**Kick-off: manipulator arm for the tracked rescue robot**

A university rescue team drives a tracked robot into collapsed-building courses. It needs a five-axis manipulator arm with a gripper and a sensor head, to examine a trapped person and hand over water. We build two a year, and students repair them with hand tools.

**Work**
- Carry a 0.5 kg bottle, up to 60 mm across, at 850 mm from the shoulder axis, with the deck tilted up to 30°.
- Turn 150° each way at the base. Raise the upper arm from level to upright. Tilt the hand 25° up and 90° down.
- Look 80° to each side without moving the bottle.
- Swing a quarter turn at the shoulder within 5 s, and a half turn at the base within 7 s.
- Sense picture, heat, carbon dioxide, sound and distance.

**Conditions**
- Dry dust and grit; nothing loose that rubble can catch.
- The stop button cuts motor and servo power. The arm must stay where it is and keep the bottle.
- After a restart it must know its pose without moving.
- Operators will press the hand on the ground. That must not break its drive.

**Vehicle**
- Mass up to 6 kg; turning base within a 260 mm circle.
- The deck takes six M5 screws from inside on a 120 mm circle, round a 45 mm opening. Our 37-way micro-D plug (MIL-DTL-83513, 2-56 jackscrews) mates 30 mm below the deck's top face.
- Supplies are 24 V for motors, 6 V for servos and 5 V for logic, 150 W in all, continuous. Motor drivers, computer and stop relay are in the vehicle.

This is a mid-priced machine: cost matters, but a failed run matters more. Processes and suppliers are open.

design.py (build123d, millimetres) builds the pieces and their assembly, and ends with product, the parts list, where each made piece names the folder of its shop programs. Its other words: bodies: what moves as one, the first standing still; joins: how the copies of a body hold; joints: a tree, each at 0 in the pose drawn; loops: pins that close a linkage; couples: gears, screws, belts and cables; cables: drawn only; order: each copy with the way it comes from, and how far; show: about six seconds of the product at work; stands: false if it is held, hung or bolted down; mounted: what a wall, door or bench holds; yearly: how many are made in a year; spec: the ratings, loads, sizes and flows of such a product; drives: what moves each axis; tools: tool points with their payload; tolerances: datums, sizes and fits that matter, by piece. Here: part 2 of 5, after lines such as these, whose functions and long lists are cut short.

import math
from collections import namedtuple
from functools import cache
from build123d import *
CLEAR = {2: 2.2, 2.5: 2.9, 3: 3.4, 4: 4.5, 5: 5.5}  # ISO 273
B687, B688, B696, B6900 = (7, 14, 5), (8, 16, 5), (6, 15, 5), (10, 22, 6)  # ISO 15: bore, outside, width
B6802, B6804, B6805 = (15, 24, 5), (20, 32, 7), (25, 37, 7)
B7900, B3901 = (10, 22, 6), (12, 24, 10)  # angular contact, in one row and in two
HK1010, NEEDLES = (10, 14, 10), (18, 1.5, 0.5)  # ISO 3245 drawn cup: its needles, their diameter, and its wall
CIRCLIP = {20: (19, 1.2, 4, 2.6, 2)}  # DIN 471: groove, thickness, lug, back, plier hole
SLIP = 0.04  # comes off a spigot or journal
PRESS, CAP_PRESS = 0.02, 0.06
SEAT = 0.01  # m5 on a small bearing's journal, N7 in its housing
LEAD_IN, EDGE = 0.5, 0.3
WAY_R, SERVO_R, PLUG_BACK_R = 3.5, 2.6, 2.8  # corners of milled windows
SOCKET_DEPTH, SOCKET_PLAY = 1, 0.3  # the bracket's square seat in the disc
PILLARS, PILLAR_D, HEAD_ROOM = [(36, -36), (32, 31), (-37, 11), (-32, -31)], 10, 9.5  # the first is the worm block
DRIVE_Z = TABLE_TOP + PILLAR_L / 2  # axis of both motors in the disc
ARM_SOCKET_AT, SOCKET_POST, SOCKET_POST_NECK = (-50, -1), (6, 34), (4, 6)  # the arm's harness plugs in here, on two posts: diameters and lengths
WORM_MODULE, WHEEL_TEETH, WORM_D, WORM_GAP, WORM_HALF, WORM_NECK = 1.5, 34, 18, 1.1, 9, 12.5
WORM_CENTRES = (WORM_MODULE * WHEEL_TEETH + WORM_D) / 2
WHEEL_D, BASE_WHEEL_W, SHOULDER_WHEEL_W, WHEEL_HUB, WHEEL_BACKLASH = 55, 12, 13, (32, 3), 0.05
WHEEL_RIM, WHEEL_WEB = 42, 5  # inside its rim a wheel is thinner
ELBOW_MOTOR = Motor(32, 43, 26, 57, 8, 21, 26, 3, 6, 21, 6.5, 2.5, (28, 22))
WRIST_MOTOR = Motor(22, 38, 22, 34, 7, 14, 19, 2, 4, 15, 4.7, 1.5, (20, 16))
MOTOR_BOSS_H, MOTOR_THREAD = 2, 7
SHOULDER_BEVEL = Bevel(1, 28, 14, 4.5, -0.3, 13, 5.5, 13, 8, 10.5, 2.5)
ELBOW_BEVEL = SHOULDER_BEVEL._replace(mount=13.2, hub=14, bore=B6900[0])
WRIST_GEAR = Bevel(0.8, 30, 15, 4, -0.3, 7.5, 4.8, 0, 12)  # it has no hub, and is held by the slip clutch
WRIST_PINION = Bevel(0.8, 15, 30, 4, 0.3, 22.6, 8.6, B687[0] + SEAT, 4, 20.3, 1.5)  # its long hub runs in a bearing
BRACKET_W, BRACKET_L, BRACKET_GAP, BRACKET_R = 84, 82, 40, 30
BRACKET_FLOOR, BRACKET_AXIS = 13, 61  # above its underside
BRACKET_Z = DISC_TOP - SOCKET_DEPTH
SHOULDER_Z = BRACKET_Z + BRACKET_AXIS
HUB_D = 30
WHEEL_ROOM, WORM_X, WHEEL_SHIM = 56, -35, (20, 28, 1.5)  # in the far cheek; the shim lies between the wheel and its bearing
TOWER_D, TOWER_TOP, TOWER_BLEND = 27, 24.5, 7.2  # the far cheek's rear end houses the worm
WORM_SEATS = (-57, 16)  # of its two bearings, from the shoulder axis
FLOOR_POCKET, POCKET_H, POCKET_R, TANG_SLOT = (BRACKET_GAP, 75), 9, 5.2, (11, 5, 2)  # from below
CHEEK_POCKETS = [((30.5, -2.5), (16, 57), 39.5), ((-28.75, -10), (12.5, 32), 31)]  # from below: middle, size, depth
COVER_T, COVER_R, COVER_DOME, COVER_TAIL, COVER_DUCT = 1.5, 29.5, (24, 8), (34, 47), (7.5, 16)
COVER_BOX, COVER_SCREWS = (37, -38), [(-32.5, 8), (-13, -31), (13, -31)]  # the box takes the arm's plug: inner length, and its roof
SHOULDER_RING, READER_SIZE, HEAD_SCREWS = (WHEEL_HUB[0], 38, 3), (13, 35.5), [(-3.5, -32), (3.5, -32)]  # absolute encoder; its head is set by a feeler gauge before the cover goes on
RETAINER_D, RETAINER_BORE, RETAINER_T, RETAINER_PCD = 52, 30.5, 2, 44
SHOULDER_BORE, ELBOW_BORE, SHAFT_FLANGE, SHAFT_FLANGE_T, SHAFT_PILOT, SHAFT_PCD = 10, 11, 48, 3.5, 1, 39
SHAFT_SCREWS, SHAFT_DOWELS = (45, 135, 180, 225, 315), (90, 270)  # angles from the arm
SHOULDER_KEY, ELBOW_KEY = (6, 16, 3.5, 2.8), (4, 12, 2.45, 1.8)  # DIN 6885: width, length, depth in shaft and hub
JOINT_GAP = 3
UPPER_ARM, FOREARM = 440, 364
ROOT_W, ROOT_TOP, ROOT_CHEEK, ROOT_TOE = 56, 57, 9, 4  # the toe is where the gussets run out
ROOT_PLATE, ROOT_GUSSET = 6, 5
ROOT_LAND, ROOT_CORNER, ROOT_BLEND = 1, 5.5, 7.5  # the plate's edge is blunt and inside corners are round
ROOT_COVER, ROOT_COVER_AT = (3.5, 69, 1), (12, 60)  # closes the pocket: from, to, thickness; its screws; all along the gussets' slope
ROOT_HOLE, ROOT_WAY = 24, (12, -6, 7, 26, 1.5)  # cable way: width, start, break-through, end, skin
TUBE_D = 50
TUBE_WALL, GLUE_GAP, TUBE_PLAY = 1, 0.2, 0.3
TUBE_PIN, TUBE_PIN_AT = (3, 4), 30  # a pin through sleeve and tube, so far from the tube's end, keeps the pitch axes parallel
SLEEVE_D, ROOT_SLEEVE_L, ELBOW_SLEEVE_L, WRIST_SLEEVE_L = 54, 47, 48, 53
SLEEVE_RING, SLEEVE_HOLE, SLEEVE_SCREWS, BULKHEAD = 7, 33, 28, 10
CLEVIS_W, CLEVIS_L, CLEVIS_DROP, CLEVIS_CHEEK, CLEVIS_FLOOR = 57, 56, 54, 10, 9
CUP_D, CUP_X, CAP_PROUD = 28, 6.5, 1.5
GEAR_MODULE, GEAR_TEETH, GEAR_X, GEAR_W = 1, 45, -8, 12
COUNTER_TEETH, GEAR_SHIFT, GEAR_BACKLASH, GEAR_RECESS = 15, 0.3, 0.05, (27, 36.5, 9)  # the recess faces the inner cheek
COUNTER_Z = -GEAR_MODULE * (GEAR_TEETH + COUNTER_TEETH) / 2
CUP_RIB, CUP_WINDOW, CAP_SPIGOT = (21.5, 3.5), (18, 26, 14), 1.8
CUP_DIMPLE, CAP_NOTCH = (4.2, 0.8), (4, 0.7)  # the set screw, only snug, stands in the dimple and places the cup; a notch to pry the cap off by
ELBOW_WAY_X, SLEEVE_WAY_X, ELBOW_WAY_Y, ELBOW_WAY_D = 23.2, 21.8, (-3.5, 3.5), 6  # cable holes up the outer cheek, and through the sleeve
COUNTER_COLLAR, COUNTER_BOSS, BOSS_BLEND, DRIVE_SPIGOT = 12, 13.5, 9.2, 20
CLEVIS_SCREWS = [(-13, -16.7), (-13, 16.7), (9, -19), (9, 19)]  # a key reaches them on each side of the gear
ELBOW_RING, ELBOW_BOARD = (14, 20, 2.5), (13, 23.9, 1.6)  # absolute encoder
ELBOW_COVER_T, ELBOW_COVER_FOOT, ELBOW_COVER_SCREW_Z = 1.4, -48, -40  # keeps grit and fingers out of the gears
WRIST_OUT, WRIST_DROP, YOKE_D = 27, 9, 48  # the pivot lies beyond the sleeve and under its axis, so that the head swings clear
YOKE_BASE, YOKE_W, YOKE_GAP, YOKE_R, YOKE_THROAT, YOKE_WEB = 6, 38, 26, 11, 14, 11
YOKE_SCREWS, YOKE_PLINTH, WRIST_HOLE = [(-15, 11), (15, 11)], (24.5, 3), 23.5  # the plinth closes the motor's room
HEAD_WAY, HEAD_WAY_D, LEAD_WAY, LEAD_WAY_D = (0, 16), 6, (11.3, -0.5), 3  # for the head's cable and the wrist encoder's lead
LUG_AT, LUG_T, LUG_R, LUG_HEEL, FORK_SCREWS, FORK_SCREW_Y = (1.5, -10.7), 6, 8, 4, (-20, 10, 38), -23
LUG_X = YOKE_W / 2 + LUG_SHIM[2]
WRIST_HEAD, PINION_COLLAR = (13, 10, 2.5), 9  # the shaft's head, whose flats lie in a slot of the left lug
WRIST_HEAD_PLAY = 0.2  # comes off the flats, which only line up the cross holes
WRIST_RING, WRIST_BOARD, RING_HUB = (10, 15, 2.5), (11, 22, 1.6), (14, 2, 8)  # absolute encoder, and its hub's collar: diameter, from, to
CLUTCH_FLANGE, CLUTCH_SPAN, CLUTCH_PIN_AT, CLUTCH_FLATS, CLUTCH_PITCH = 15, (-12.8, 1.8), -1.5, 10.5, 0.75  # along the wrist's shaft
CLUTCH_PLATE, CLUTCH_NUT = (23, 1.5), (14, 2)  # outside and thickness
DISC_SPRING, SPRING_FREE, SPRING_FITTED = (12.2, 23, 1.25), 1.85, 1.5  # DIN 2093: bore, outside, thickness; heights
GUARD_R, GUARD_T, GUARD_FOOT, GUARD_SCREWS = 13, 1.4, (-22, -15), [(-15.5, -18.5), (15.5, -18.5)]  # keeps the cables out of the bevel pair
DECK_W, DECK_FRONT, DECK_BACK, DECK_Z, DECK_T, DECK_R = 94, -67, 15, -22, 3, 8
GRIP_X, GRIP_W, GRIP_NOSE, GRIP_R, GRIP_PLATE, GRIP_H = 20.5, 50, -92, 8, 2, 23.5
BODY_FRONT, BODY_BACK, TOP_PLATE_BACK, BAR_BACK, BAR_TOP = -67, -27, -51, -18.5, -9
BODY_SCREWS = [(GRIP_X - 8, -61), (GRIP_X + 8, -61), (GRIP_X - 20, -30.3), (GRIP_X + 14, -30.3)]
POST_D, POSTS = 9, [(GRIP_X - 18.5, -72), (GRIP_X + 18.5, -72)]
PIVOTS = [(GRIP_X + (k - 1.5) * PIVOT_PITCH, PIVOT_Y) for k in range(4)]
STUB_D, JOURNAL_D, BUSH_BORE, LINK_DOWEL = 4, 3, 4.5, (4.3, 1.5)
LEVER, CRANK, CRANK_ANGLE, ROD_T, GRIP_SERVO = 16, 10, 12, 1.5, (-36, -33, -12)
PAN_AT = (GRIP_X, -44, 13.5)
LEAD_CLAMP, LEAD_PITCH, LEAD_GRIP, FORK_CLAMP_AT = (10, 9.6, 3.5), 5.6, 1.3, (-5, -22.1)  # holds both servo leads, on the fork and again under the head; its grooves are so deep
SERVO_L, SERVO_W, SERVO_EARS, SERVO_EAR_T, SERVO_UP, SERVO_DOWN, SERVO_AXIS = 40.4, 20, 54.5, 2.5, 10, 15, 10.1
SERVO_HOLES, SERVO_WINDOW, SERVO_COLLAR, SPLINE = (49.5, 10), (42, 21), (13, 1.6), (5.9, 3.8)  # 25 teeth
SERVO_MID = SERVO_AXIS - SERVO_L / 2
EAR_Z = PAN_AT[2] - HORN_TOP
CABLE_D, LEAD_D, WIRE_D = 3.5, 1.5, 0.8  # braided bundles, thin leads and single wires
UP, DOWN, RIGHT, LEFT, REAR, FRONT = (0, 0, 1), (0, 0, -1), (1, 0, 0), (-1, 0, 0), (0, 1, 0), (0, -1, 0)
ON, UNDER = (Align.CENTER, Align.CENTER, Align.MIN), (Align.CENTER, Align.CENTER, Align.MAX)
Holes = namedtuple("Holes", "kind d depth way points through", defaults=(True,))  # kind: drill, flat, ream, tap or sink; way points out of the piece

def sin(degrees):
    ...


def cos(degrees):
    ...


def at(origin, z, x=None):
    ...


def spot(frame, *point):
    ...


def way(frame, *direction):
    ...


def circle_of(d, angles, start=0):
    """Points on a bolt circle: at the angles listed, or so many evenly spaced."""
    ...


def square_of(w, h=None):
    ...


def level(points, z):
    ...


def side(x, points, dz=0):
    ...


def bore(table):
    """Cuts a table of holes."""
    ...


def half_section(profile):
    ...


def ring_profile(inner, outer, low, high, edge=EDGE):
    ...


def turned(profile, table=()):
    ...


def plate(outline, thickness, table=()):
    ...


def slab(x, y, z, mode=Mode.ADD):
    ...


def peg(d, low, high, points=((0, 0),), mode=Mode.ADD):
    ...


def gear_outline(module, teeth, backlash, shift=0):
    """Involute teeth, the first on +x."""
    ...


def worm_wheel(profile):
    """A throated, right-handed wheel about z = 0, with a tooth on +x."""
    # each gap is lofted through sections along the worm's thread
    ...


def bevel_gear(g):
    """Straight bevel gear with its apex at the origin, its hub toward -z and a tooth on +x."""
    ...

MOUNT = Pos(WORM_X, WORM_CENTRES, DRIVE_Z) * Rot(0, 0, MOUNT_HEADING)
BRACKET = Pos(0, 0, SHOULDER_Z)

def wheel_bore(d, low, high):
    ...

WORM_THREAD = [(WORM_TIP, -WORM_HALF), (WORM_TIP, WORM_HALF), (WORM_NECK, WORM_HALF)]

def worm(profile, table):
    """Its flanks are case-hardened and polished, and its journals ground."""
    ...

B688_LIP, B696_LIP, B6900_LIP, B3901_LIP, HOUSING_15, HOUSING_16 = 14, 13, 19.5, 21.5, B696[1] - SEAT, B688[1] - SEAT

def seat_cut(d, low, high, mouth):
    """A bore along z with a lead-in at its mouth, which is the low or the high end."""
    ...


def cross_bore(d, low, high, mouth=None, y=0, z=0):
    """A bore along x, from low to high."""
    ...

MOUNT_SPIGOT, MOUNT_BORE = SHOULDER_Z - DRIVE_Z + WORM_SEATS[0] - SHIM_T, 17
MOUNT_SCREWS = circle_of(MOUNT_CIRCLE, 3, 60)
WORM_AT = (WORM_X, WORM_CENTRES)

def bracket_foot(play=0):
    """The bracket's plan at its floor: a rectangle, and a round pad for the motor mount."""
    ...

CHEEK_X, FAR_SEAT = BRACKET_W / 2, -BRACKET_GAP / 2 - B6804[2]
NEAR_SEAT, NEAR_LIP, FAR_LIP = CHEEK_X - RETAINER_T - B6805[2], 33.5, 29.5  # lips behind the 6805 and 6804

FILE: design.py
ROOM_X, TOWER_X, WORM_ROOF = FAR_SEAT - 1, WORM_X - TOWER_D / 2, WORM_SEATS[1] + B7900[2]
BRACKET_HOLES = [Holes("tap", 5, 12.5, DOWN, level(PILLARS, -BRACKET_AXIS), False),
                 Holes("tap", 3, 8.5, DOWN, level([spot(MOUNT, *p)[:2] for p in MOUNT_SCREWS], -BRACKET_AXIS), False),
                 Holes("tap", 2.5, 5, RIGHT, side(CHEEK_X - RETAINER_T, circle_of(RETAINER_PCD, 4, 45)), False),
                 Holes("tap", 3, 5.2, LEFT, side(-CHEEK_X, COVER_SCREWS), False),
                 Holes("tap", 2, 4, LEFT, side(-CHEEK_X, HEAD_SCREWS), False)]
WORM_BORE = [(0, -BRACKET_AXIS), (B7900[1] + 2 * LEAD_IN, -BRACKET_AXIS), (B7900[1], LEAD_IN - BRACKET_AXIS), (B7900[1], WORM_SEATS[1]), (B7900[1] - SEAT, WORM_SEATS[1]), (B7900[1] - SEAT, WORM_ROOF),
             (MOUNT_BORE, WORM_ROOF), (MOUNT_BORE, WORM_ROOF + EDGE), (0, WORM_ROOF + EDGE)]


def worm_tower():
    """The rear half of the far cheek, which swells round the worm."""
    inner, rear = -BRACKET_GAP / 2, WORM_CENTRES + TOWER_D / 2
    with BuildPart() as tower:
        with BuildSketch(Plane.XY.offset(-BRACKET_AXIS)) as plan:
            with Locations((-CHEEK_X, 0)):
                Rectangle(CHEEK_X + inner, WORM_CENTRES, align=Align.MIN)
            with Locations(((TOWER_X + inner) / 2, WORM_CENTRES)):
                SlotOverall(inner - TOWER_X, TOWER_D)
            fillet(plan.vertices().filter_by(lambda v: abs(v.X + CHEEK_X) < 0.1 and v.Y > 1), TOWER_BLEND)
        extrude(amount=BRACKET_AXIS + BRACKET_R)
        with BuildSketch(Plane.YZ) as crown:
            with Locations((0, -BRACKET_AXIS)):
                Rectangle(rear, BRACKET_AXIS + TOWER_TOP, align=Align.MIN)
            SlotOverall(BRACKET_L, 2 * BRACKET_R)
            fillet(crown.vertices().filter_by(lambda v: abs(v.Y - TOWER_TOP) < 0.1 and 1 < v.X < rear - 1), TOWER_BLEND)
        extrude(amount=BRACKET_W, both=True, mode=Mode.INTERSECT)
    return tower.part


def make_shoulder_bracket():
    with BuildPart() as bracket:
        slab((-CHEEK_X, CHEEK_X), (-BRACKET_L / 2, BRACKET_L / 2), (-BRACKET_AXIS, BRACKET_R))
        fillet(bracket.edges().filter_by(Axis.X).group_by(Axis.Z)[-1], BRACKET_R)
        slab((-BRACKET_GAP / 2, BRACKET_GAP / 2), (-BRACKET_L, BRACKET_L), (BRACKET_FLOOR - BRACKET_AXIS, BRACKET_R), Mode.SUBTRACT)
        slab((-CHEEK_X, 0), (0, BRACKET_L), (-BRACKET_AXIS, BRACKET_R), Mode.SUBTRACT)
        add(worm_tower())
        extrude(Pos(0, 0, -BRACKET_AXIS) * bracket_foot(), amount=BRACKET_FLOOR)
        add(cross_bore(RETAINER_D + 0.4, CHEEK_X - RETAINER_T, CHEEK_X), mode=Mode.SUBTRACT)
        add(cross_bore(B6805[1], NEAR_SEAT, CHEEK_X - RETAINER_T, CHEEK_X - RETAINER_T), mode=Mode.SUBTRACT)
        add(cross_bore(NEAR_LIP, 0, NEAR_SEAT), mode=Mode.SUBTRACT)
        add(cross_bore(B6804[1] - SEAT, FAR_SEAT, -BRACKET_GAP / 2, -BRACKET_GAP / 2), mode=Mode.SUBTRACT)
        add(cross_bore(FAR_LIP, ROOM_X, FAR_SEAT), mode=Mode.SUBTRACT)
        add(cross_bore(WHEEL_ROOM, TOWER_X, ROOM_X), mode=Mode.SUBTRACT)
        revolve(Pos(*WORM_AT) * half_section(WORM_BORE), Axis((*WORM_AT, 0), UP), mode=Mode.SUBTRACT)
        with BuildSketch(Plane.XY.offset(-BRACKET_AXIS)):  # room for the slip ring's head
            RectangleRounded(*FLOOR_POCKET, POCKET_R)
        extrude(amount=POCKET_H, mode=Mode.SUBTRACT)
        with BuildSketch(Plane.XY.offset(-BRACKET_AXIS)):
            SlotCenterToCenter(*TANG_SLOT[:2])
        extrude(amount=POCKET_H + TANG_SLOT[2], mode=Mode.SUBTRACT)
        for middle, size, depth in CHEEK_POCKETS:
            with BuildSketch(Plane.XY.offset(-BRACKET_AXIS)):
                with Locations(middle):
                    RectangleRounded(*size, POCKET_R)
            extrude(amount=depth, mode=Mode.SUBTRACT)
        bore(BRACKET_HOLES)
    return bracket.part


def cover_duct(wall):
    """Down from the shaft's end, to a box over the arm's plug."""
    foot, (length, roof) = SOCKET_DEPTH + 0.3 - BRACKET_AXIS, COVER_BOX
    with BuildSketch(Plane.XY) as duct:
        Circle(COVER_DUCT[0] + wall)
        Rectangle(2 * (COVER_DUCT[0] + wall), -foot, align=(Align.CENTER, Align.MAX))
        with Locations((-ARM_SOCKET_AT[1], foot)):
            Rectangle(length + 2 * wall, roof + wall - foot, align=(Align.CENTER, Align.MIN))
        fillet(duct.vertices().filter_by(lambda v: abs(v.Y - roof - wall) < 0.1 and abs(v.X) > length / 3), 2 + wall)
    return duct.sketch


COVER = BRACKET * at((-CHEEK_X, 0, 0), LEFT, FRONT)
COVER_HOLES = [Holes("drill", CLEAR[3], COVER_T, UP, [(-y, z, COVER_T) for y, z in COVER_SCREWS])]


def make_cheek_cover():
    (top, high), room, ear = COVER_DOME, WHEEL_ROOM / 2 - 0.3, COVER_HOLES[0].points[0][:2]
    with BuildPart() as cover:
        with BuildSketch() as flange:
            RectangleRounded(*COVER_TAIL, 4, align=(Align.CENTER, Align.MAX))
            SlotCenterPoint((ear[0] / 2, ear[1] / 2), ear, 8)
        extrude(amount=COVER_T)
        revolve(half_section([(0, 0), (2 * COVER_R, 0), (2 * COVER_R, 0.8), (2 * top, high), (0, high)]), Axis.Z)
        with BuildSketch():  # it fits into the worm's tower
            with Locations((-TOWER_D / 2 - 5, 0)):
                Rectangle(COVER_R, 2 * COVER_R, align=(Align.MAX, Align.CENTER))
            Circle(room, mode=Mode.SUBTRACT)
        extrude(amount=high, mode=Mode.SUBTRACT)
        slab((-COVER_R, 4 - top), (-WORM_HALF - 1, WORM_HALF + 1), (0, 2), Mode.SUBTRACT)  # clears the worm
        extrude(cover_duct(COVER_T), amount=COVER_DUCT[1] + COVER_T)
        fillet(cover.faces().sort_by(Axis.Z)[-1].edges().filter_by(lambda e: e.center().Y > 5 - BRACKET_AXIS), 2.5)
        revolve(half_section([(0, 0), (2 * (room - COVER_T), 0), (2 * top - COVER_T, high - COVER_T), (0, high - COVER_T)]), Axis.Z, mode=Mode.SUBTRACT)
        extrude(cover_duct(0), amount=COVER_DUCT[1], mode=Mode.SUBTRACT)
        extrude(COVER.inverse() * Pos(0, 0, BRACKET_Z) * bracket_foot(), amount=BRACKET_FLOOR + 0.3, mode=Mode.SUBTRACT)  # clears the pad of the motor mount
        bore(COVER_HOLES)
    return cover.part


RETAINER_HOLES = [Holes("sink", 2.5, RETAINER_T, UP, level(circle_of(RETAINER_PCD, 4, 45), RETAINER_T))]


def retainer_outline():
    with BuildSketch() as outline:
        Circle(RETAINER_D / 2)
        Circle(RETAINER_BORE / 2, mode=Mode.SUBTRACT)
        with Locations((COUNTER_Z, 0)):  # at the elbow it also holds the countershaft's bearing, by the outer ring
            Circle(B6900_LIP / 2, mode=Mode.SUBTRACT)
    return outline.sketch


def make_bearing_retainer():
    return plate(retainer_outline(), RETAINER_T, RETAINER_HOLES)


# Both joint shafts have z = 0 on the cheek's outer face, z into the joint and x along their arm.
SHAFT_BACK, SHAFT_FRONT = -JOINT_GAP - SHAFT_PILOT, SHAFT_FLANGE_T - JOINT_GAP - SHAFT_PILOT
RING_20, RING_25, SEAT_END = 23.5, 28.5, RETAINER_T + B6804[2]  # shoulders that touch an inner ring only
WHEEL_FROM = CHEEK_X - FAR_SEAT + WHEEL_SHIM[2]
WHEEL_LOW, WHEEL_HIGH = WORM_X - FAR_SEAT + WHEEL_SHIM[2], SHOULDER_WHEEL_W / 2 + 0.5 + WHEEL_HUB[1]
WHEEL_TO = WHEEL_FROM + WHEEL_HIGH - WHEEL_LOW
GEAR_FROM, GEAR_TO = CLEVIS_W / 2 + GEAR_X, CLEVIS_W / 2 + GEAR_X + GEAR_W
CUP_SEAT = CLEVIS_W / 2 + CUP_X + 1
# The dowels' holes are drilled and reamed through flange and root fitting, screwed together, and the flange's then eased to a slip fit; the two stay a pair
SHAFT_HOLES = [Holes("sink", 3, SHAFT_FLANGE_T, UP, level(circle_of(SHAFT_PCD, SHAFT_SCREWS), SHAFT_FRONT)),
               Holes("ream", 4, SHAFT_FLANGE_T, UP, level(circle_of(SHAFT_PCD, SHAFT_DOWELS), SHAFT_FRONT))]


def shaft_root(hollow, shoulder, seat):
    return [(hollow, SHAFT_BACK, 1.5), (SHAFT_FLANGE - SLIP, SHAFT_BACK, EDGE), (SHAFT_FLANGE - SLIP, SHAFT_FRONT, EDGE), (shoulder, SHAFT_FRONT), (shoulder, RETAINER_T, EDGE), (seat, RETAINER_T)]


def clip_groove(z):
    return [(B6804[0], z), (CIRCLIP[20][0], z), (CIRCLIP[20][0], z + 1.3), (B6804[0], z + 1.3)]


SHOULDER_SHAFT_PROFILE = [*shaft_root(SHOULDER_BORE, RING_25, B6805[0]), (B6805[0], SEAT_END + 3, LEAD_IN), (B6804[0], SEAT_END + 3), *clip_groove(WHEEL_TO), (B6804[0], WHEEL_TO + 3, LEAD_IN), (SHOULDER_BORE, WHEEL_TO + 3, 1)]
ELBOW_SHAFT_END = CUP_SEAT + B6802[2] + 0.3 + ELBOW_RING[2]
ELBOW_SHAFT_PROFILE = [*shaft_root(ELBOW_BORE, RING_20, B6804[0]), *clip_groove(GEAR_TO), (B6804[0], CUP_SEAT, EDGE), (B6802[0], CUP_SEAT), (B6802[0], ELBOW_SHAFT_END - ELBOW_RING[2], 0.2),
                       (ELBOW_RING[0] - SLIP, ELBOW_SHAFT_END - ELBOW_RING[2]), (ELBOW_RING[0] - SLIP, ELBOW_SHAFT_END, EDGE), (ELBOW_BORE, ELBOW_SHAFT_END, LEAD_IN)]
SHOULDER_KEY_Z, ELBOW_KEY_Z = (WHEEL_FROM + WHEEL_TO) / 2, (GEAR_FROM + GEAR_TO) / 2
SHOULDER_KEY_SPAN = [SHOULDER_KEY_Z - SHOULDER_KEY[1] / 2, WHEEL_TO + 3]  # open at the far end: the key slides in last, and the circlip keeps it
ELBOW_KEY_SPAN = [ELBOW_KEY_Z - ELBOW_KEY[1] / 2, CUP_SEAT]


def joint_shaft(profile, key, start, end):
    with BuildPart() as shaft:
        revolve(half_section(profile), Axis.Z)
        with BuildSketch(Plane.YZ.offset(B6804[0] / 2 - key[2])):
            with Locations((0, (start + end) / 2)):
                SlotCenterToCenter(end - start, key[0], rotation=90)
        extrude(amount=key[0], mode=Mode.SUBTRACT)
        bore(SHAFT_HOLES)
    return shaft.part


def make_shoulder_shaft():
    return joint_shaft(SHOULDER_SHAFT_PROFILE, SHOULDER_KEY, *SHOULDER_KEY_SPAN)


def make_elbow_shaft():
    return joint_shaft(ELBOW_SHAFT_PROFILE, ELBOW_KEY, *ELBOW_KEY_SPAN)


HUB_END = WHEEL_FROM - WHEEL_SHIM[2] - B6804[2]
HUB_PROFILE = [(B6805[0] + 0.1, SEAT_END, EDGE), (RING_25, SEAT_END), (RING_25, SEAT_END + 0.5), (HUB_D, SEAT_END + 0.5), (HUB_D, HUB_END - 0.5, EDGE), (RING_20, HUB_END - 0.5), (RING_20, HUB_END),
               (B6804[0] + 0.1, HUB_END, EDGE), (B6804[0] + 0.1, HUB_END - 4, 1), (B6805[0] + 0.1, HUB_END - 4)]


def make_shoulder_hub():
    return turned(HUB_PROFILE)


def keyway(key, low, high):
    slab((0, B6804[0] / 2 + key[3]), (-key[0] / 2, key[0] / 2), (low, high), Mode.SUBTRACT)


def make_shoulder_wheel():
    face, hub = SHOULDER_WHEEL_W / 2, WHEEL_HUB[0] + 1
    with BuildPart() as wheel:
        add(worm_wheel([(B6804[0], WHEEL_LOW, LEAD_IN), (hub, WHEEL_LOW), (hub, -WHEEL_WEB / 2), (WHEEL_RIM, -WHEEL_WEB / 2), (WHEEL_RIM, -face), (WHEEL_D, -face),
                        (WHEEL_D, face), (WHEEL_RIM, face), (WHEEL_RIM, WHEEL_WEB / 2), (hub, WHEEL_WEB / 2), (hub, WHEEL_HIGH - WHEEL_HUB[1]),
                        (WHEEL_HUB[0] - SLIP, WHEEL_HIGH - WHEEL_HUB[1]), (WHEEL_HUB[0] - SLIP, WHEEL_HIGH, EDGE), (B6804[0], WHEEL_HIGH, LEAD_IN)]))
        keyway(SHOULDER_KEY, WHEEL_LOW, WHEEL_HIGH)
    return wheel.part


WORM_APEX = DRIVE_Z - SHOULDER_Z  # of its bevel gear, which sits under the pinion and goes on last
WORM_STUB, WORM_STEM = WORM_APEX - SHOULDER_BEVEL.mount, B7900[0] - 0.5
SHOULDER_WORM_PROFILE = [(0, WORM_STUB), (SHOULDER_BEVEL.bore - PRESS, WORM_STUB, EDGE), (SHOULDER_BEVEL.bore - PRESS, WORM_APEX - SHOULDER_BEVEL.front), (WORM_STEM, WORM_APEX - SHOULDER_BEVEL.front),
                         (WORM_STEM, WORM_SEATS[0] - 1), (B7900[0] + SEAT, WORM_SEATS[0]), (B7900[0] + SEAT, WORM_SEATS[0] + B7900[2]), (WORM_NECK, WORM_SEATS[0] + B7900[2]), (WORM_NECK, -WORM_HALF),
                         *WORM_THREAD, (WORM_NECK, WORM_SEATS[1]), (B7900[0] - SEAT, WORM_SEATS[1]), (B7900[0] - SEAT, WORM_ROOF - 0.5, LEAD_IN), (0, WORM_ROOF - 0.5)]
SHOULDER_WORM_HOLES = [Holes("drill", SHOULDER_BEVEL.pin, SHOULDER_BEVEL.bore, RIGHT, [(SHOULDER_BEVEL.bore / 2, 0, WORM_APEX - SHOULDER_BEVEL.pin_at)])]


def make_shoulder_worm():
    return worm(SHOULDER_WORM_PROFILE, SHOULDER_WORM_HOLES)


# ================================================================ links
ROOT_X, ROOT_FACE = -ROOT_W / 2, ROOT_CHEEK - ROOT_W / 2
ROOT_RUN, ROOT_RISE = ROOT_W / 2 - ROOT_FACE, ROOT_TOP - ROOT_LAND - ROOT_TOE
ROOT_SLOPE = at((ROOT_FACE, 0, ROOT_TOE), (ROOT_RISE, 0, -ROOT_RUN), (ROOT_RUN, 0, ROOT_RISE))  # on the gussets' edges, x up the slope
ROOT_COVER_SCREWS = [(x, hand * (ROOT_W - ROOT_GUSSET) / 2) for x in ROOT_COVER_AT for hand in (-1, 1)]
ROOT_HOLES = [Holes("tap", 3, 5.5, LEFT, [(ROOT_X + SHAFT_PILOT, y, z) for z, y in circle_of(SHAFT_PCD, SHAFT_SCREWS)], False),
              Holes("ream", 4 - PRESS, 5, LEFT, [(ROOT_X + SHAFT_PILOT, y, z) for z, y in circle_of(SHAFT_PCD, SHAFT_DOWELS)], False),
              Holes("drill", CLEAR[4], ROOT_PLATE, UP, level(square_of(SLEEVE_SCREWS), ROOT_TOP)),
              Holes("tap", 2, 5.5, way(ROOT_SLOPE, *UP), [spot(ROOT_SLOPE, *p, 0) for p in ROOT_COVER_SCREWS], False)]


def arch(width, low, high):
    """A cheek, round about the origin and square at its other end."""
    with BuildSketch() as outline:
        Circle(width / 2)
        with Locations((0, (low + high) / 2)):
            Rectangle(width, high - low)
    return outline.sketch


def make_root_fitting():
    wide, start, through, end, skin = ROOT_WAY
    with BuildPart() as root:
        extrude(Plane.YZ.offset(ROOT_X) * arch(ROOT_W, 0, ROOT_TOP), amount=ROOT_W)
        with BuildSketch(Plane.XZ) as wedge:
            Polygon((ROOT_X, -ROOT_W), (ROOT_FACE, -ROOT_W), (ROOT_FACE, ROOT_TOE), (ROOT_W / 2, ROOT_TOP - ROOT_LAND), (ROOT_W / 2, ROOT_TOP), (ROOT_X, ROOT_TOP), align=None)
            fillet(wedge.vertices().group_by(Axis.Y)[1], ROOT_BLEND)
        extrude(amount=ROOT_W, both=True, mode=Mode.INTERSECT)
        with BuildSketch(Plane.YZ.offset(ROOT_FACE)):
            with Locations((0, ROOT_TOP - ROOT_PLATE)):
                RectangleRounded(ROOT_W - 2 * ROOT_GUSSET, 2 * ROOT_W, ROOT_CORNER, align=(Align.CENTER, Align.MAX))
        extrude(amount=ROOT_W, mode=Mode.SUBTRACT)
        revolve(half_section([(0, ROOT_TOP), (SLEEVE_HOLE - SLIP, ROOT_TOP), (SLEEVE_HOLE - SLIP, ROOT_TOP + 2, LEAD_IN), (0, ROOT_TOP + 2)]), Axis.Z)
        peg(ROOT_HOLE, ROOT_TOP - ROOT_PLATE, ROOT_TOP + 2, mode=Mode.SUBTRACT)
        add(cross_bore(SHAFT_FLANGE, ROOT_X, ROOT_X + SHAFT_PILOT), mode=Mode.SUBTRACT)
        for low, depth in ((start, ROOT_CHEEK - skin), (through, ROOT_CHEEK)):
            with BuildSketch(Plane.YZ.offset(ROOT_X)):
                with Locations((0, (low + end) / 2)):
                    RectangleRounded(wide, end - low, WAY_R)
            extrude(amount=depth, mode=Mode.SUBTRACT)
        bore(ROOT_HOLES)
    return root.part


ROOT_COVER_HOLES = [Holes("drill", CLEAR[2], ROOT_COVER[2], UP, level(ROOT_COVER_SCREWS, ROOT_COVER[2]))]


def root_cover_outline():
    with BuildSketch() as outline:
        with Locations(((ROOT_COVER[0] + ROOT_COVER[1]) / 2, 0)):
            RectangleRounded(ROOT_COVER[1] - ROOT_COVER[0], ROOT_W, 2)
    return outline.sketch


def make_root_cover():
    return plate(root_cover_outline(), ROOT_COVER[2], ROOT_COVER_HOLES)


SLEEVE_BORE = TUBE_D + GLUE_GAP


def sleeve_skirt(length, floor):
    return [(SLEEVE_D, 0, EDGE), (SLEEVE_D, length, EDGE), (SLEEVE_BORE, length, LEAD_IN), (SLEEVE_BORE, floor)]


def pin_holes(d, *heights):
    return Holes("drill", TUBE_PIN[0], TUBE_PIN[1], LEFT, [(-d / 2, 0, z) for z in heights])


ROOT_SLEEVE_PROFILE = [(SLEEVE_HOLE, 0, LEAD_IN), *sleeve_skirt(ROOT_SLEEVE_L, SLEEVE_RING), (SLEEVE_HOLE, SLEEVE_RING, LEAD_IN)]
ROOT_SLEEVE_HOLES = [Holes("tap", 4, SLEEVE_RING, DOWN, level(square_of(SLEEVE_SCREWS), 0)), pin_holes(SLEEVE_D, SLEEVE_RING + TUBE_PLAY + TUBE_PIN_AT)]
ELBOW_SLEEVE_PROFILE = [(SLEEVE_HOLE, 0, LEAD_IN), *sleeve_skirt(ELBOW_SLEEVE_L, SLEEVE_RING), (SLEEVE_HOLE, SLEEVE_RING, LEAD_IN)]  # the elbow's motor draws out through it
ELBOW_SLEEVE_HOLES = [Holes("tap", 4, SLEEVE_RING, DOWN, level(CLEVIS_SCREWS, 0)),
                      Holes("flat", ELBOW_WAY_D, SLEEVE_RING, DOWN, [(SLEEVE_WAY_X, y, 0) for y in ELBOW_WAY_Y]), ROOT_SLEEVE_HOLES[-1]]
WRIST_RING_TOP = YOKE_BASE + SLEEVE_RING
WRIST_SLEEVE_PROFILE = [(0, YOKE_BASE), (YOKE_D, YOKE_BASE), (YOKE_D, 0, LEAD_IN), *sleeve_skirt(WRIST_SLEEVE_L, WRIST_RING_TOP), (0, WRIST_RING_TOP)]
WRIST_SLEEVE_HOLES = [Holes(kind, d, SLEEVE_RING, DOWN, [(x, -y, YOKE_BASE) for x, y in points]) for kind, d, points in (
    ("tap", 4, YOKE_SCREWS), ("flat", WRIST_HOLE, [(0, -WRIST_DROP)]), ("drill", HEAD_WAY_D, [HEAD_WAY]), ("drill", LEAD_WAY_D, [LEAD_WAY]))] + [pin_holes(SLEEVE_D, WRIST_RING_TOP + TUBE_PLAY + TUBE_PIN_AT)]
TUBE_FROM = ROOT_TOP + SLEEVE_RING + TUBE_PLAY
UPPER_TUBE_L = UPPER_ARM - CLEVIS_DROP - SLEEVE_RING - TUBE_PLAY - TUBE_FROM
FORE_TUBE_L = FOREARM - WRIST_OUT - WRIST_RING_TOP - TUBE_PLAY - TUBE_FROM


def make_root_sleeve():
    return turned(ROOT_SLEEVE_PROFILE, ROOT_SLEEVE_HOLES)


def make_elbow_sleeve():
    return turned(ELBOW_SLEEVE_PROFILE, ELBOW_SLEEVE_HOLES)


def make_wrist_sleeve():
    return turned(WRIST_SLEEVE_PROFILE, WRIST_SLEEVE_HOLES)


def ring(inner, outer, height):
    with BuildPart() as piece:
        with BuildSketch():
            Circle(outer / 2)
            Circle(inner / 2, mode=Mode.SUBTRACT)
        extrude(amount=height)
    return piece.part


def tube_holes(length):
    return pin_holes(TUBE_D, TUBE_PIN_AT, length - TUBE_PIN_AT)


def tube(length):
    return turned([(TUBE_D - 2 * TUBE_WALL, 0), (TUBE_D, 0), (TUBE_D, length), (TUBE_D - 2 * TUBE_WALL, length)], [tube_holes(length)])


def make_upper_tube():
    return tube(UPPER_TUBE_L)


def make_forearm_tube():
    return tube(FORE_TUBE_L)


# ================================================================ elbow
CLEVIS_X, CLEVIS_IN, FLOOR_Z = CLEVIS_W / 2, CLEVIS_W / 2 - CLEVIS_CHEEK, CLEVIS_FLOOR - CLEVIS_DROP
CUP_SCREW_X, BOSS_X, BOSS_FLOOR = CLEVIS_X - CLEVIS_CHEEK / 2, ELBOW_BEVEL.mount, ELBOW_BEVEL.mount + B6900[2]
CLEVIS_HOLES = [Holes("sink", 4, CLEVIS_FLOOR, UP, level(CLEVIS_SCREWS, FLOOR_Z)),
                Holes("sink", 3, CLEVIS_FLOOR, UP, level(circle_of(ELBOW_MOTOR.pcd, 4, 45), FLOOR_Z)),
                Holes("drill", ELBOW_WAY_D, CLEVIS_DROP - 11, DOWN, [(ELBOW_WAY_X, y, -CLEVIS_DROP) for y in ELBOW_WAY_Y]),
                Holes("tap", 2.5, 5, LEFT, side(RETAINER_T - CLEVIS_X, circle_of(RETAINER_PCD, 4, 45)), False),
                Holes("tap", 4, CLEVIS_L / 2 - CUP_D / 2 + 0.5, REAR, [(CUP_SCREW_X, CLEVIS_L / 2, 0)]),
                *[Holes("tap", 2.5, 5.5, face, [(x, face[1] * CLEVIS_L / 2, ELBOW_COVER_SCREW_Z) for x in (-CUP_SCREW_X, CUP_SCREW_X)], False) for face in (REAR, FRONT)]]


def make_elbow_clevis():
    with BuildPart() as clevis:
        extrude(Plane.YZ * arch(CLEVIS_L, -CLEVIS_DROP, 0), amount=CLEVIS_X, both=True)
        slab((-CLEVIS_IN, CLEVIS_IN), (-CLEVIS_L, CLEVIS_L), (FLOOR_Z, CLEVIS_L), Mode.SUBTRACT)
        with BuildSketch(Plane.XY.offset(FLOOR_Z)):  # boss for the countershaft's inner bearing
            with Locations((BOSS_X, 0)):
                Rectangle(CLEVIS_IN - BOSS_X, 2 * (COUNTER_BOSS + BOSS_BLEND), align=(Align.MIN, Align.CENTER))
            with Locations(*[(CLEVIS_IN - BOSS_BLEND, hand * (COUNTER_BOSS + BOSS_BLEND)) for hand in (-1, 1)]):
                Circle(BOSS_BLEND, mode=Mode.SUBTRACT)
        extrude(amount=COUNTER_Z + COUNTER_BOSS - FLOOR_Z)
        add(cross_bore(B6900[1] - SEAT, BOSS_X, BOSS_FLOOR, z=COUNTER_Z), mode=Mode.SUBTRACT)
        add(cross_bore(B6900_LIP, BOSS_FLOOR, BOSS_FLOOR + EDGE, z=COUNTER_Z), mode=Mode.SUBTRACT)  # frees the inner ring
        add(cross_bore(B6900[1], -CLEVIS_X, 0, -CLEVIS_X, z=COUNTER_Z), mode=Mode.SUBTRACT)
        add(cross_bore(RETAINER_D + 0.4, -CLEVIS_X, RETAINER_T - CLEVIS_X), mode=Mode.SUBTRACT)
        add(cross_bore(B6804[1], RETAINER_T - CLEVIS_X, SEAT_END - CLEVIS_X, RETAINER_T - CLEVIS_X), mode=Mode.SUBTRACT)
        add(cross_bore(FAR_LIP, -CLEVIS_X, 0), mode=Mode.SUBTRACT)
        add(cross_bore(CUP_D, 0, CLEVIS_X, CLEVIS_X), mode=Mode.SUBTRACT)
        revolve(seat_cut(DRIVE_SPIGOT, -CLEVIS_DROP, FLOOR_Z, -CLEVIS_DROP), Axis.Z, mode=Mode.SUBTRACT)
        bore(CLEVIS_HOLES)
    return clevis.part


ELBOW_COVER_HOLES = [Holes("drill", CLEAR[2.5], ELBOW_COVER_T, face, [(x, face[1] * (CLEVIS_L / 2 + ELBOW_COVER_T), ELBOW_COVER_SCREW_Z) for x in (-CUP_SCREW_X, CUP_SCREW_X)]) for face in (REAR, FRONT)]


def make_elbow_cover():
    """It lies on the edges of both cheeks, and closes the room between them."""
    with BuildPart() as cover:
        extrude(Plane.YZ * arch(CLEVIS_L + 2 * ELBOW_COVER_T, ELBOW_COVER_FOOT, 0), amount=CLEVIS_X, both=True)
        extrude(Plane.YZ * arch(CLEVIS_L, -CLEVIS_DROP, 0), amount=CLEVIS_W, both=True, mode=Mode.SUBTRACT)
        bore(ELBOW_COVER_HOLES)
    return cover.part


# The bulkhead has z = 0 on the clevis, and z toward the motor.
SPIGOT_END, NEEDLE_SEAT, NEEDLE_LIP = 0.2 - CLEVIS_FLOOR, HK1010[1] - PRESS, HK1010[1] - 2
BULKHEAD_PROFILE = [(NEEDLE_LIP, SPIGOT_END + HK1010[2]), (NEEDLE_SEAT, SPIGOT_END + HK1010[2]), (NEEDLE_SEAT, SPIGOT_END, EDGE), (DRIVE_SPIGOT - SLIP, SPIGOT_END, LEAD_IN), (DRIVE_SPIGOT - SLIP, 0),
                    (SLEEVE_HOLE - SLIP, 0), (SLEEVE_HOLE - SLIP, BULKHEAD, EDGE), (ELBOW_MOTOR.boss, BULKHEAD, LEAD_IN), (ELBOW_MOTOR.boss, BULKHEAD - MOTOR_BOSS_H - 0.3), (NEEDLE_LIP, BULKHEAD - MOTOR_BOSS_H - 0.3)]
BULKHEAD_HOLES = [Holes("drill", CLEAR[3], BULKHEAD, DOWN, level(circle_of(ELBOW_MOTOR.pcd, 4, 45), 0)),
                  Holes("drill", CLEAR[3], SLEEVE_HOLE, REAR, [(0, SLEEVE_HOLE / 2, BULKHEAD - ELBOW_MOTOR.pin_at)])]  # the pinion's pin is driven through it


def make_motor_bulkhead():
    return turned(BULKHEAD_PROFILE, BULKHEAD_HOLES)


CUP_RIB_X = CUP_X + 1 + B6802[2]
CUP_PROFILE = [(B6802[1] - SEAT, CUP_X, LEAD_IN), (CUP_D - PRESS, CUP_X, LEAD_IN), (CUP_D - PRESS, CLEVIS_X), (B6802[1], CLEVIS_X, EDGE), (B6802[1], CUP_RIB_X + CUP_RIB[1]),
               (CUP_RIB[0], CUP_RIB_X + CUP_RIB[1]), (CUP_RIB[0], CUP_RIB_X), (B6802[1] - SEAT, CUP_RIB_X)]
CAP_PROFILE = [(0, -CAP_SPIGOT), (B6802[1] + CAP_PRESS, -CAP_SPIGOT, EDGE), (B6802[1] + CAP_PRESS, 0), (CUP_D - PRESS, 0), (CUP_D - PRESS, CAP_PROUD, EDGE), (0, CAP_PROUD)]
SPACER_PROFILE = ring_profile(B6804[0] + 0.1, RING_20, SEAT_END, GEAR_FROM, 0.2)
CUP_HOLES = [Holes("flat", CUP_DIMPLE[0], CUP_DIMPLE[1], REAR, [(0, CUP_D / 2, CUP_SCREW_X)], False)]
CAP_HOLES = [Holes("flat", *CAP_NOTCH, DOWN, [(0, B6802[1] / 2 + CAP_NOTCH[0] / 2 + 0.2, 0)], False)]


def make_bearing_cup():
    with BuildPart() as cup:
        revolve(half_section(CUP_PROFILE), Axis.Z)
        with BuildSketch(Plane.YZ):
            with Locations((0, (CUP_WINDOW[0] + CUP_WINDOW[1]) / 2)):
                RectangleRounded(CUP_WINDOW[2], CUP_WINDOW[1] - CUP_WINDOW[0], WAY_R)
        extrude(amount=CUP_D, mode=Mode.SUBTRACT)
        bore(CUP_HOLES)
    return cup.part


def make_elbow_cap():
    return turned(CAP_PROFILE, CAP_HOLES)


def make_gear_spacer():
    return turned(SPACER_PROFILE)


ELBOW_MOTOR_Z = -CLEVIS_DROP - BULKHEAD
GEAR_TIP, COUNTER_TIP = GEAR_MODULE * (GEAR_TEETH + 2 - 2 * GEAR_SHIFT), GEAR_MODULE * (COUNTER_TEETH + 2 + 2 * GEAR_SHIFT)
ELBOW_GEAR_PROFILE = [(B6804[0], 0, LEAD_IN), (GEAR_TIP, 0), (GEAR_TIP, GEAR_W), (B6804[0], GEAR_W, LEAD_IN)]
COUNTER_START, COUNTER_FACE, TIGHT_JOURNAL, SLIP_JOURNAL = RETAINER_T - CLEVIS_X, (GEAR_X - 0.5, GEAR_X + GEAR_W), B6900[0] + SEAT, B6900[0] - SEAT
COUNTER_PROFILE = [(0, COUNTER_START), (TIGHT_JOURNAL, COUNTER_START, LEAD_IN), (TIGHT_JOURNAL, COUNTER_START + B6900[2]), (COUNTER_COLLAR, COUNTER_START + B6900[2], EDGE), (COUNTER_COLLAR, COUNTER_FACE[0]),
                   (COUNTER_TIP, COUNTER_FACE[0]), (COUNTER_TIP, COUNTER_FACE[1]), (SLIP_JOURNAL, COUNTER_FACE[1]), (SLIP_JOURNAL, BOSS_FLOOR - 0.2, LEAD_IN), (0, BOSS_FLOOR - 0.2)]
COUNTER_HOLES = [Holes("drill", ELBOW_BEVEL.pin, ELBOW_BEVEL.bore, RIGHT, [(ELBOW_BEVEL.bore / 2, 0, ELBOW_BEVEL.pin_at)])]

def make_elbow_gear():
    with BuildPart() as gear:
        extrude(gear_outline(GEAR_MODULE, GEAR_TEETH, GEAR_BACKLASH, shift=-GEAR_SHIFT), amount=GEAR_W)
        revolve(wheel_bore(B6804[0], 0, GEAR_W), Axis.Z, mode=Mode.SUBTRACT)
        add(ring(*GEAR_RECESS), mode=Mode.SUBTRACT)
        keyway(ELBOW_KEY, 0, GEAR_W)
    return gear.part


def make_countershaft():
    with BuildPart() as shaft:
        revolve(half_section([(min(d, COUNTER_COLLAR), *rest) for d, *rest in COUNTER_PROFILE if (d, rest[0]) != (COUNTER_COLLAR, COUNTER_FACE[0])]), Axis.Z)
        extrude(Pos(0, 0, COUNTER_FACE[0]) * gear_outline(GEAR_MODULE, COUNTER_TEETH, GEAR_BACKLASH, shift=GEAR_SHIFT), amount=COUNTER_FACE[1] - COUNTER_FACE[0])
        bore(COUNTER_HOLES)
    return shaft.part


# ================================================================ wrist
YOKE_FOOT, WRIST_MOTOR_Z, MOTOR_AT = -WRIST_OUT - YOKE_BASE, -YOKE_THROAT - YOKE_WEB, (0, -WRIST_DROP)
YOKE_PROFILE = [(0, YOKE_FOOT), (YOKE_D - SLIP, YOKE_FOOT, LEAD_IN), (YOKE_D - SLIP, EDGE - WRIST_OUT), (SLEEVE_D, EDGE - WRIST_OUT), (SLEEVE_D, YOKE_R), (0, YOKE_R)]
YOKE_HOLES = [Holes("sink", 4, YOKE_BASE, UP, level(YOKE_SCREWS, -WRIST_OUT)),
              Holes("drill", HEAD_WAY_D, YOKE_BASE, DOWN, [(*HEAD_WAY, YOKE_FOOT)]),
              Holes("drill", CLEAR[2], YOKE_WEB, DOWN, [(x, y - WRIST_DROP, WRIST_MOTOR_Z) for x, y in circle_of(WRIST_MOTOR.pcd, 4, 45)]),
              Holes("drill", LEAD_WAY_D, -YOKE_THROAT - YOKE_FOOT, DOWN, [(*LEAD_WAY, YOKE_FOOT)]),
              Holes("tap", 2.5, 5.5, REAR, [(x, YOKE_R - WRIST_DROP, z) for x, z in GUARD_SCREWS], False)]
YOKE_BORE = [(0, YOKE_FOOT), (WRIST_MOTOR.d + 0.3, YOKE_FOOT), (WRIST_MOTOR.d + 0.3, WRIST_MOTOR_Z), (B687[1] + 2 * EDGE, WRIST_MOTOR_Z), (B687[1], WRIST_MOTOR_Z + EDGE), (B687[1], -YOKE_THROAT), (0, -YOKE_THROAT)]


def make_wrist_yoke():
    with BuildPart() as yoke:
        extrude(Plane.YZ * Pos(-WRIST_DROP, 0) * arch(2 * YOKE_R, -WRIST_OUT, 0), amount=YOKE_W / 2, both=True)
        slab((-YOKE_W / 2, YOKE_W / 2), (-WRIST_DROP - YOKE_PLINTH[0] / 2, YOKE_PLINTH[0] / 2 - WRIST_DROP), (-WRIST_OUT, YOKE_PLINTH[1] - WRIST_OUT))
        peg(YOKE_D, YOKE_FOOT, -WRIST_OUT)
        revolve(half_section(YOKE_PROFILE), Axis.Z, mode=Mode.INTERSECT)
        slab((-YOKE_GAP / 2, YOKE_GAP / 2), (-YOKE_D, YOKE_D), (-YOKE_THROAT, YOKE_R), Mode.SUBTRACT)
        revolve(Pos(*MOTOR_AT) * half_section(YOKE_BORE), Axis((*MOTOR_AT, 0), UP), mode=Mode.SUBTRACT)  # one bore for the pinion's bearing and the motor's boss
        add(cross_bore(B688_LIP, -YOKE_W / 2, YOKE_W / 2, y=-WRIST_DROP), mode=Mode.SUBTRACT)
        add(cross_bore(HOUSING_16, YOKE_W / 2 - B688[2], YOKE_W / 2, YOKE_W / 2, y=-WRIST_DROP), mode=Mode.SUBTRACT)
        add(cross_bore(HOUSING_16, -YOKE_W / 2, B688[2] - YOKE_W / 2, -YOKE_W / 2, y=-WRIST_DROP), mode=Mode.SUBTRACT)
        bore(YOKE_HOLES)
    return yoke.part


def make_wrist_pinion():
    with BuildPart() as pinion:
        add(bevel_gear(WRIST_PINION))
        with Locations((0, 0, -YOKE_THROAT)):
            add(ring(WRIST_PINION.bore, PINION_COLLAR, 1.5))
    return pinion.part


def tangent(point, radius, hand):
    """Where a line from the point touches a circle about the wrist's pivot."""
    y, z = point[0] - LUG_AT[0], point[1] - LUG_AT[1]
    angle = math.degrees(math.atan2(z, y) + hand * math.acos(radius / math.hypot(y, z)))
    return LUG_AT[0] + radius * cos(angle), LUG_AT[1] + radius * sin(angle)


LUG_OUT, LUG_MID, WRIST_PIN, HUB_SCREW_Z = LUG_X + LUG_T, LUG_X + LUG_T / 2, 2.5, (RING_HUB[1] + RING_HUB[2]) / 2
SHAFT_NECK = WRIST_HEAD[2] - LUG_OUT  # with its head home in the slot, the shaft's cross holes stand under those of clutch sleeve and lug
WRIST_SHAFT_PROFILE = [(0, -LUG_OUT), (WRIST_HEAD[0], -LUG_OUT, EDGE), (WRIST_HEAD[0], SHAFT_NECK), (B688[0] - SEAT, SHAFT_NECK), (B688[0] - SEAT, LUG_OUT, LEAD_IN), (0, LUG_OUT)]
WRIST_SHAFT_HOLES = [Holes("drill", WRIST_PIN, B688[0], RIGHT, [(B688[0] / 2, 0, z) for z in (CLUTCH_PIN_AT, LUG_MID)])]
FORK_HOLES = [Holes("tap", 3, 7, DOWN, [(x, FORK_SCREW_Y, DECK_Z) for x in FORK_SCREWS], False),
              Holes("ream", B688[0], 2 * LUG_OUT, LEFT, [(-LUG_OUT, *LUG_AT)]),
              Holes("drill", WRIST_PIN, LUG_AT[1] + LUG_R - DECK_Z, DOWN, [(LUG_MID, LUG_AT[0], DECK_Z)]),
              Holes("tap", 2.5, 6, UP, [(*FORK_CLAMP_AT, BAR_TOP)], False)]
HUB_NOSE = YOKE_W / 2 - B688[2]  # against the right bearing: this sets the encoder's gap
RING_HUB_PROFILE = [(B688[0], RING_HUB[1], LEAD_IN), (RING_HUB[0], RING_HUB[1], EDGE), (RING_HUB[0], RING_HUB[2]), (WRIST_RING[0] - SLIP, RING_HUB[2]), (WRIST_RING[0] - SLIP, HUB_NOSE, 0.2), (B688[0], HUB_NOSE)]
RING_HUB_HOLES = [Holes("tap", 3, RING_HUB[0] / 2 - 3, RIGHT, [(RING_HUB[0] / 2, 0, HUB_SCREW_Z)])]


def make_wrist_shaft():
    with BuildPart() as shaft:
        revolve(half_section(WRIST_SHAFT_PROFILE), Axis.Z)
        with Locations(*[(hand * (WRIST_HEAD[1] - WRIST_HEAD_PLAY + WRIST_HEAD[0]) / 2, 0, -LUG_OUT) for hand in (-1, 1)]):
            Box(WRIST_HEAD[0], WRIST_HEAD[0], WRIST_HEAD[2], align=ON, mode=Mode.SUBTRACT)
        bore(WRIST_SHAFT_HOLES)
    return shaft.part


def make_encoder_hub():
    return turned(RING_HUB_PROFILE, RING_HUB_HOLES)


PLATE_Z = -WRIST_GEAR.mount - CLUTCH_PLATE[1]
NUT_Z, FLATS_TO = PLATE_Z - SPRING_FITTED - CLUTCH_NUT[1], 0.2 - WRIST_GEAR.mount
CLUTCH_PROFILE = [(B688[0], CLUTCH_SPAN[0], 0.2), (WRIST_GEAR.bore - SLIP, CLUTCH_SPAN[0], EDGE), (WRIST_GEAR.bore - SLIP, -WRIST_GEAR.front), (CLUTCH_FLANGE, -WRIST_GEAR.front),
                  (CLUTCH_FLANGE, CLUTCH_SPAN[1], EDGE), (B688[0], CLUTCH_SPAN[1], LEAD_IN)]
CLUTCH_HOLES = [Holes("drill", WRIST_PIN, CLUTCH_FLANGE, RIGHT, [(CLUTCH_FLANGE / 2, 0, CLUTCH_PIN_AT)])]


def make_clutch_sleeve():
    with BuildPart() as sleeve:
        revolve(half_section(CLUTCH_PROFILE), Axis.Z)
        with Locations(*[(hand * (CLUTCH_FLATS + CLUTCH_FLANGE) / 2, 0, CLUTCH_SPAN[0]) for hand in (-1, 1)]):  # the plate turns with these flats
            Box(CLUTCH_FLANGE, CLUTCH_FLANGE, FLATS_TO - CLUTCH_SPAN[0], align=ON, mode=Mode.SUBTRACT)
        bore(CLUTCH_HOLES)
    return sleeve.part


def clutch_plate_outline():
    with BuildSketch() as outline:
        Circle(CLUTCH_PLATE[0] / 2)
        with BuildSketch(mode=Mode.SUBTRACT):
            Circle(WRIST_GEAR.bore / 2 + 0.1)
            Rectangle(CLUTCH_FLATS + 0.2, CLUTCH_PLATE[0], mode=Mode.INTERSECT)
    return outline.sketch


def make_clutch_plate():
    return plate(clutch_plate_outline(), CLUTCH_PLATE[1])


GUARD_HOLES = Holes("drill", CLEAR[2.5], GUARD_T, REAR, [(x, YOKE_R + GUARD_T, z) for x, z in GUARD_SCREWS])


def guard_outline(radius, wall=0):
    with BuildSketch(Plane.YZ) as outline:
        Circle(radius + wall)
        Rectangle(YOKE_D, YOKE_D, align=(Align.CENTER, Align.MIN), mode=Mode.INTERSECT)
        Polygon((-radius - wall, 0), (-radius - wall, GUARD_FOOT[0]), *[(YOKE_R + wall, z) for z in GUARD_FOOT], (radius + wall, 0), align=None)
    return outline.sketch


def make_gear_guard():
    """About the wrist's pivot: it lies on both cheeks of the yoke, along their top and round their noses, and is hollow between them."""
    with BuildPart() as guard:
        extrude(guard_outline(GUARD_R, GUARD_T), amount=YOKE_W / 2, both=True)
        extrude(guard_outline(YOKE_R), amount=YOKE_W / 2, both=True, mode=Mode.SUBTRACT)
        extrude(guard_outline(GUARD_R), amount=YOKE_GAP / 2, both=True, mode=Mode.SUBTRACT)
        slab((-YOKE_W, YOKE_W), (-YOKE_D, -GUARD_R / 2), (-YOKE_D, YOKE_D), Mode.SUBTRACT)
        bore([GUARD_HOLES])
    return guard.part


def make_lead_clamp():
    length, width, height = LEAD_CLAMP
    with BuildPart() as clamp:
        with BuildSketch():
            RectangleRounded(length, width, 1)
            Circle(CLEAR[2.5] / 2 - 0.1, mode=Mode.SUBTRACT)
        extrude(amount=height)
        with BuildSketch(Plane.YZ):
            with Locations(*circle_of(LEAD_PITCH, 2)):
                SlotOverall(2 * LEAD_GRIP, LEAD_D, rotation=90)
        extrude(amount=length, both=True, mode=Mode.SUBTRACT)
    return clamp.part


HEAD_SLOT = [(LUG_AT[0] + y, LUG_AT[1]) for y in (-WRIST_HEAD[1] / 2, LUG_R)]  # open at the lug's back


def make_wrist_fork():
    front, heel, back = (BODY_BACK + 0.1, BAR_TOP), (LUG_HEEL, DECK_Z), LUG_AT[0] + LUG_R
    with BuildPart() as fork:
        with BuildSketch(Plane.YZ):
            with BuildLine():
                Polyline(tangent(front, LUG_R, -1), front, (front[0], DECK_Z), heel, tangent(heel, LUG_R, 1))
                ThreePointArc(tangent(heel, LUG_R, 1), (back, LUG_AT[1]), tangent(front, LUG_R, -1))
            make_face()
        extrude(amount=LUG_OUT, both=True)
        slab((-LUG_X, LUG_X), (BODY_BACK, back), (DECK_Z, 0), Mode.SUBTRACT)
        slab((-LUG_OUT, GRIP_X + GRIP_W / 2), (front[0], BAR_BACK), (DECK_Z, BAR_TOP))
        with BuildSketch(Plane.YZ.offset(-LUG_OUT)):
            with Locations(Vector(HEAD_SLOT[0]) / 2 + Vector(HEAD_SLOT[1]) / 2):
                SlotCenterToCenter(math.dist(*HEAD_SLOT), WRIST_HEAD[1])
        extrude(amount=WRIST_HEAD[2], mode=Mode.SUBTRACT)
        add(cross_bore(B688[0], SHAFT_NECK, -LUG_X, SHAFT_NECK, *LUG_AT), mode=Mode.SUBTRACT)
        bore(FORK_HOLES)
    return fork.part


# ================================================================ gripper
PAN_SERVO = Pos(*PAN_AT[:2], EAR_Z)
FINGER_SERVO = Pos(GRIP_SERVO) * Rot(0, 0, -90)
EAR_HOLES = [(SERVO_MID + x, y) for x, y in square_of(*SERVO_HOLES)]
DECK_HOLES = [Holes("sink", 3, DECK_T, DOWN, level(BODY_SCREWS, 0)),
              Holes("sink", 3, DECK_T, DOWN, [(x, FORK_SCREW_Y, 0) for x in FORK_SCREWS]),
              Holes("tap", 3, DECK_T, DOWN, [(*spot(FINGER_SERVO, *p)[:2], 0) for p in EAR_HOLES])]


def deck_outline():
    with BuildSketch() as outline:
        with Locations((0, (DECK_FRONT + DECK_BACK) / 2)):
            RectangleRounded(DECK_W, DECK_BACK - DECK_FRONT, DECK_R)
        with Locations((0, BAR_BACK)):  # the yoke swings through here
            RectangleRounded(2 * LUG_X, 2 * DECK_BACK - BAR_BACK, 1, align=(Align.CENTER, Align.MIN), mode=Mode.SUBTRACT)
        with Locations((GRIP_SERVO[0] + SERVO_WINDOW[1] / 2, GRIP_SERVO[1] - SERVO_MID)):
            RectangleRounded(2 * SERVO_W, SERVO_WINDOW[0] - 0.6, 1, align=(Align.MAX, Align.CENTER), mode=Mode.SUBTRACT)
    return outline.sketch


def make_gripper_deck():
    return plate(deck_outline(), DECK_T, DECK_HOLES)


JOURNAL_HOLES = [Holes("ream", JOURNAL_D, GRIP_PLATE, UP, level(PIVOTS, GRIP_PLATE))]


def grip_plate_outline(back, screws, window=False):
    with BuildSketch() as outline:
        with Locations((GRIP_X, (GRIP_NOSE + back) / 2)):
            Rectangle(GRIP_W, back - GRIP_NOSE)
        fillet(outline.vertices().group_by(Axis.Y)[0], GRIP_R)
        with Locations(*POSTS, *screws):
            Circle(CLEAR[3] / 2, mode=Mode.SUBTRACT)
        if window:
            with Locations(spot(PAN_SERVO, SERVO_MID, 0)[:2]):
                RectangleRounded(*SERVO_WINDOW, 1, mode=Mode.SUBTRACT)
    return outline.sketch


def top_plate_outline():
    return grip_plate_outline(TOP_PLATE_BACK, BODY_SCREWS[:2])


def bottom_plate_outline():
    return grip_plate_outline(BODY_BACK, BODY_SCREWS, True)


def make_top_plate():
    return plate(top_plate_outline(), GRIP_PLATE, JOURNAL_HOLES)
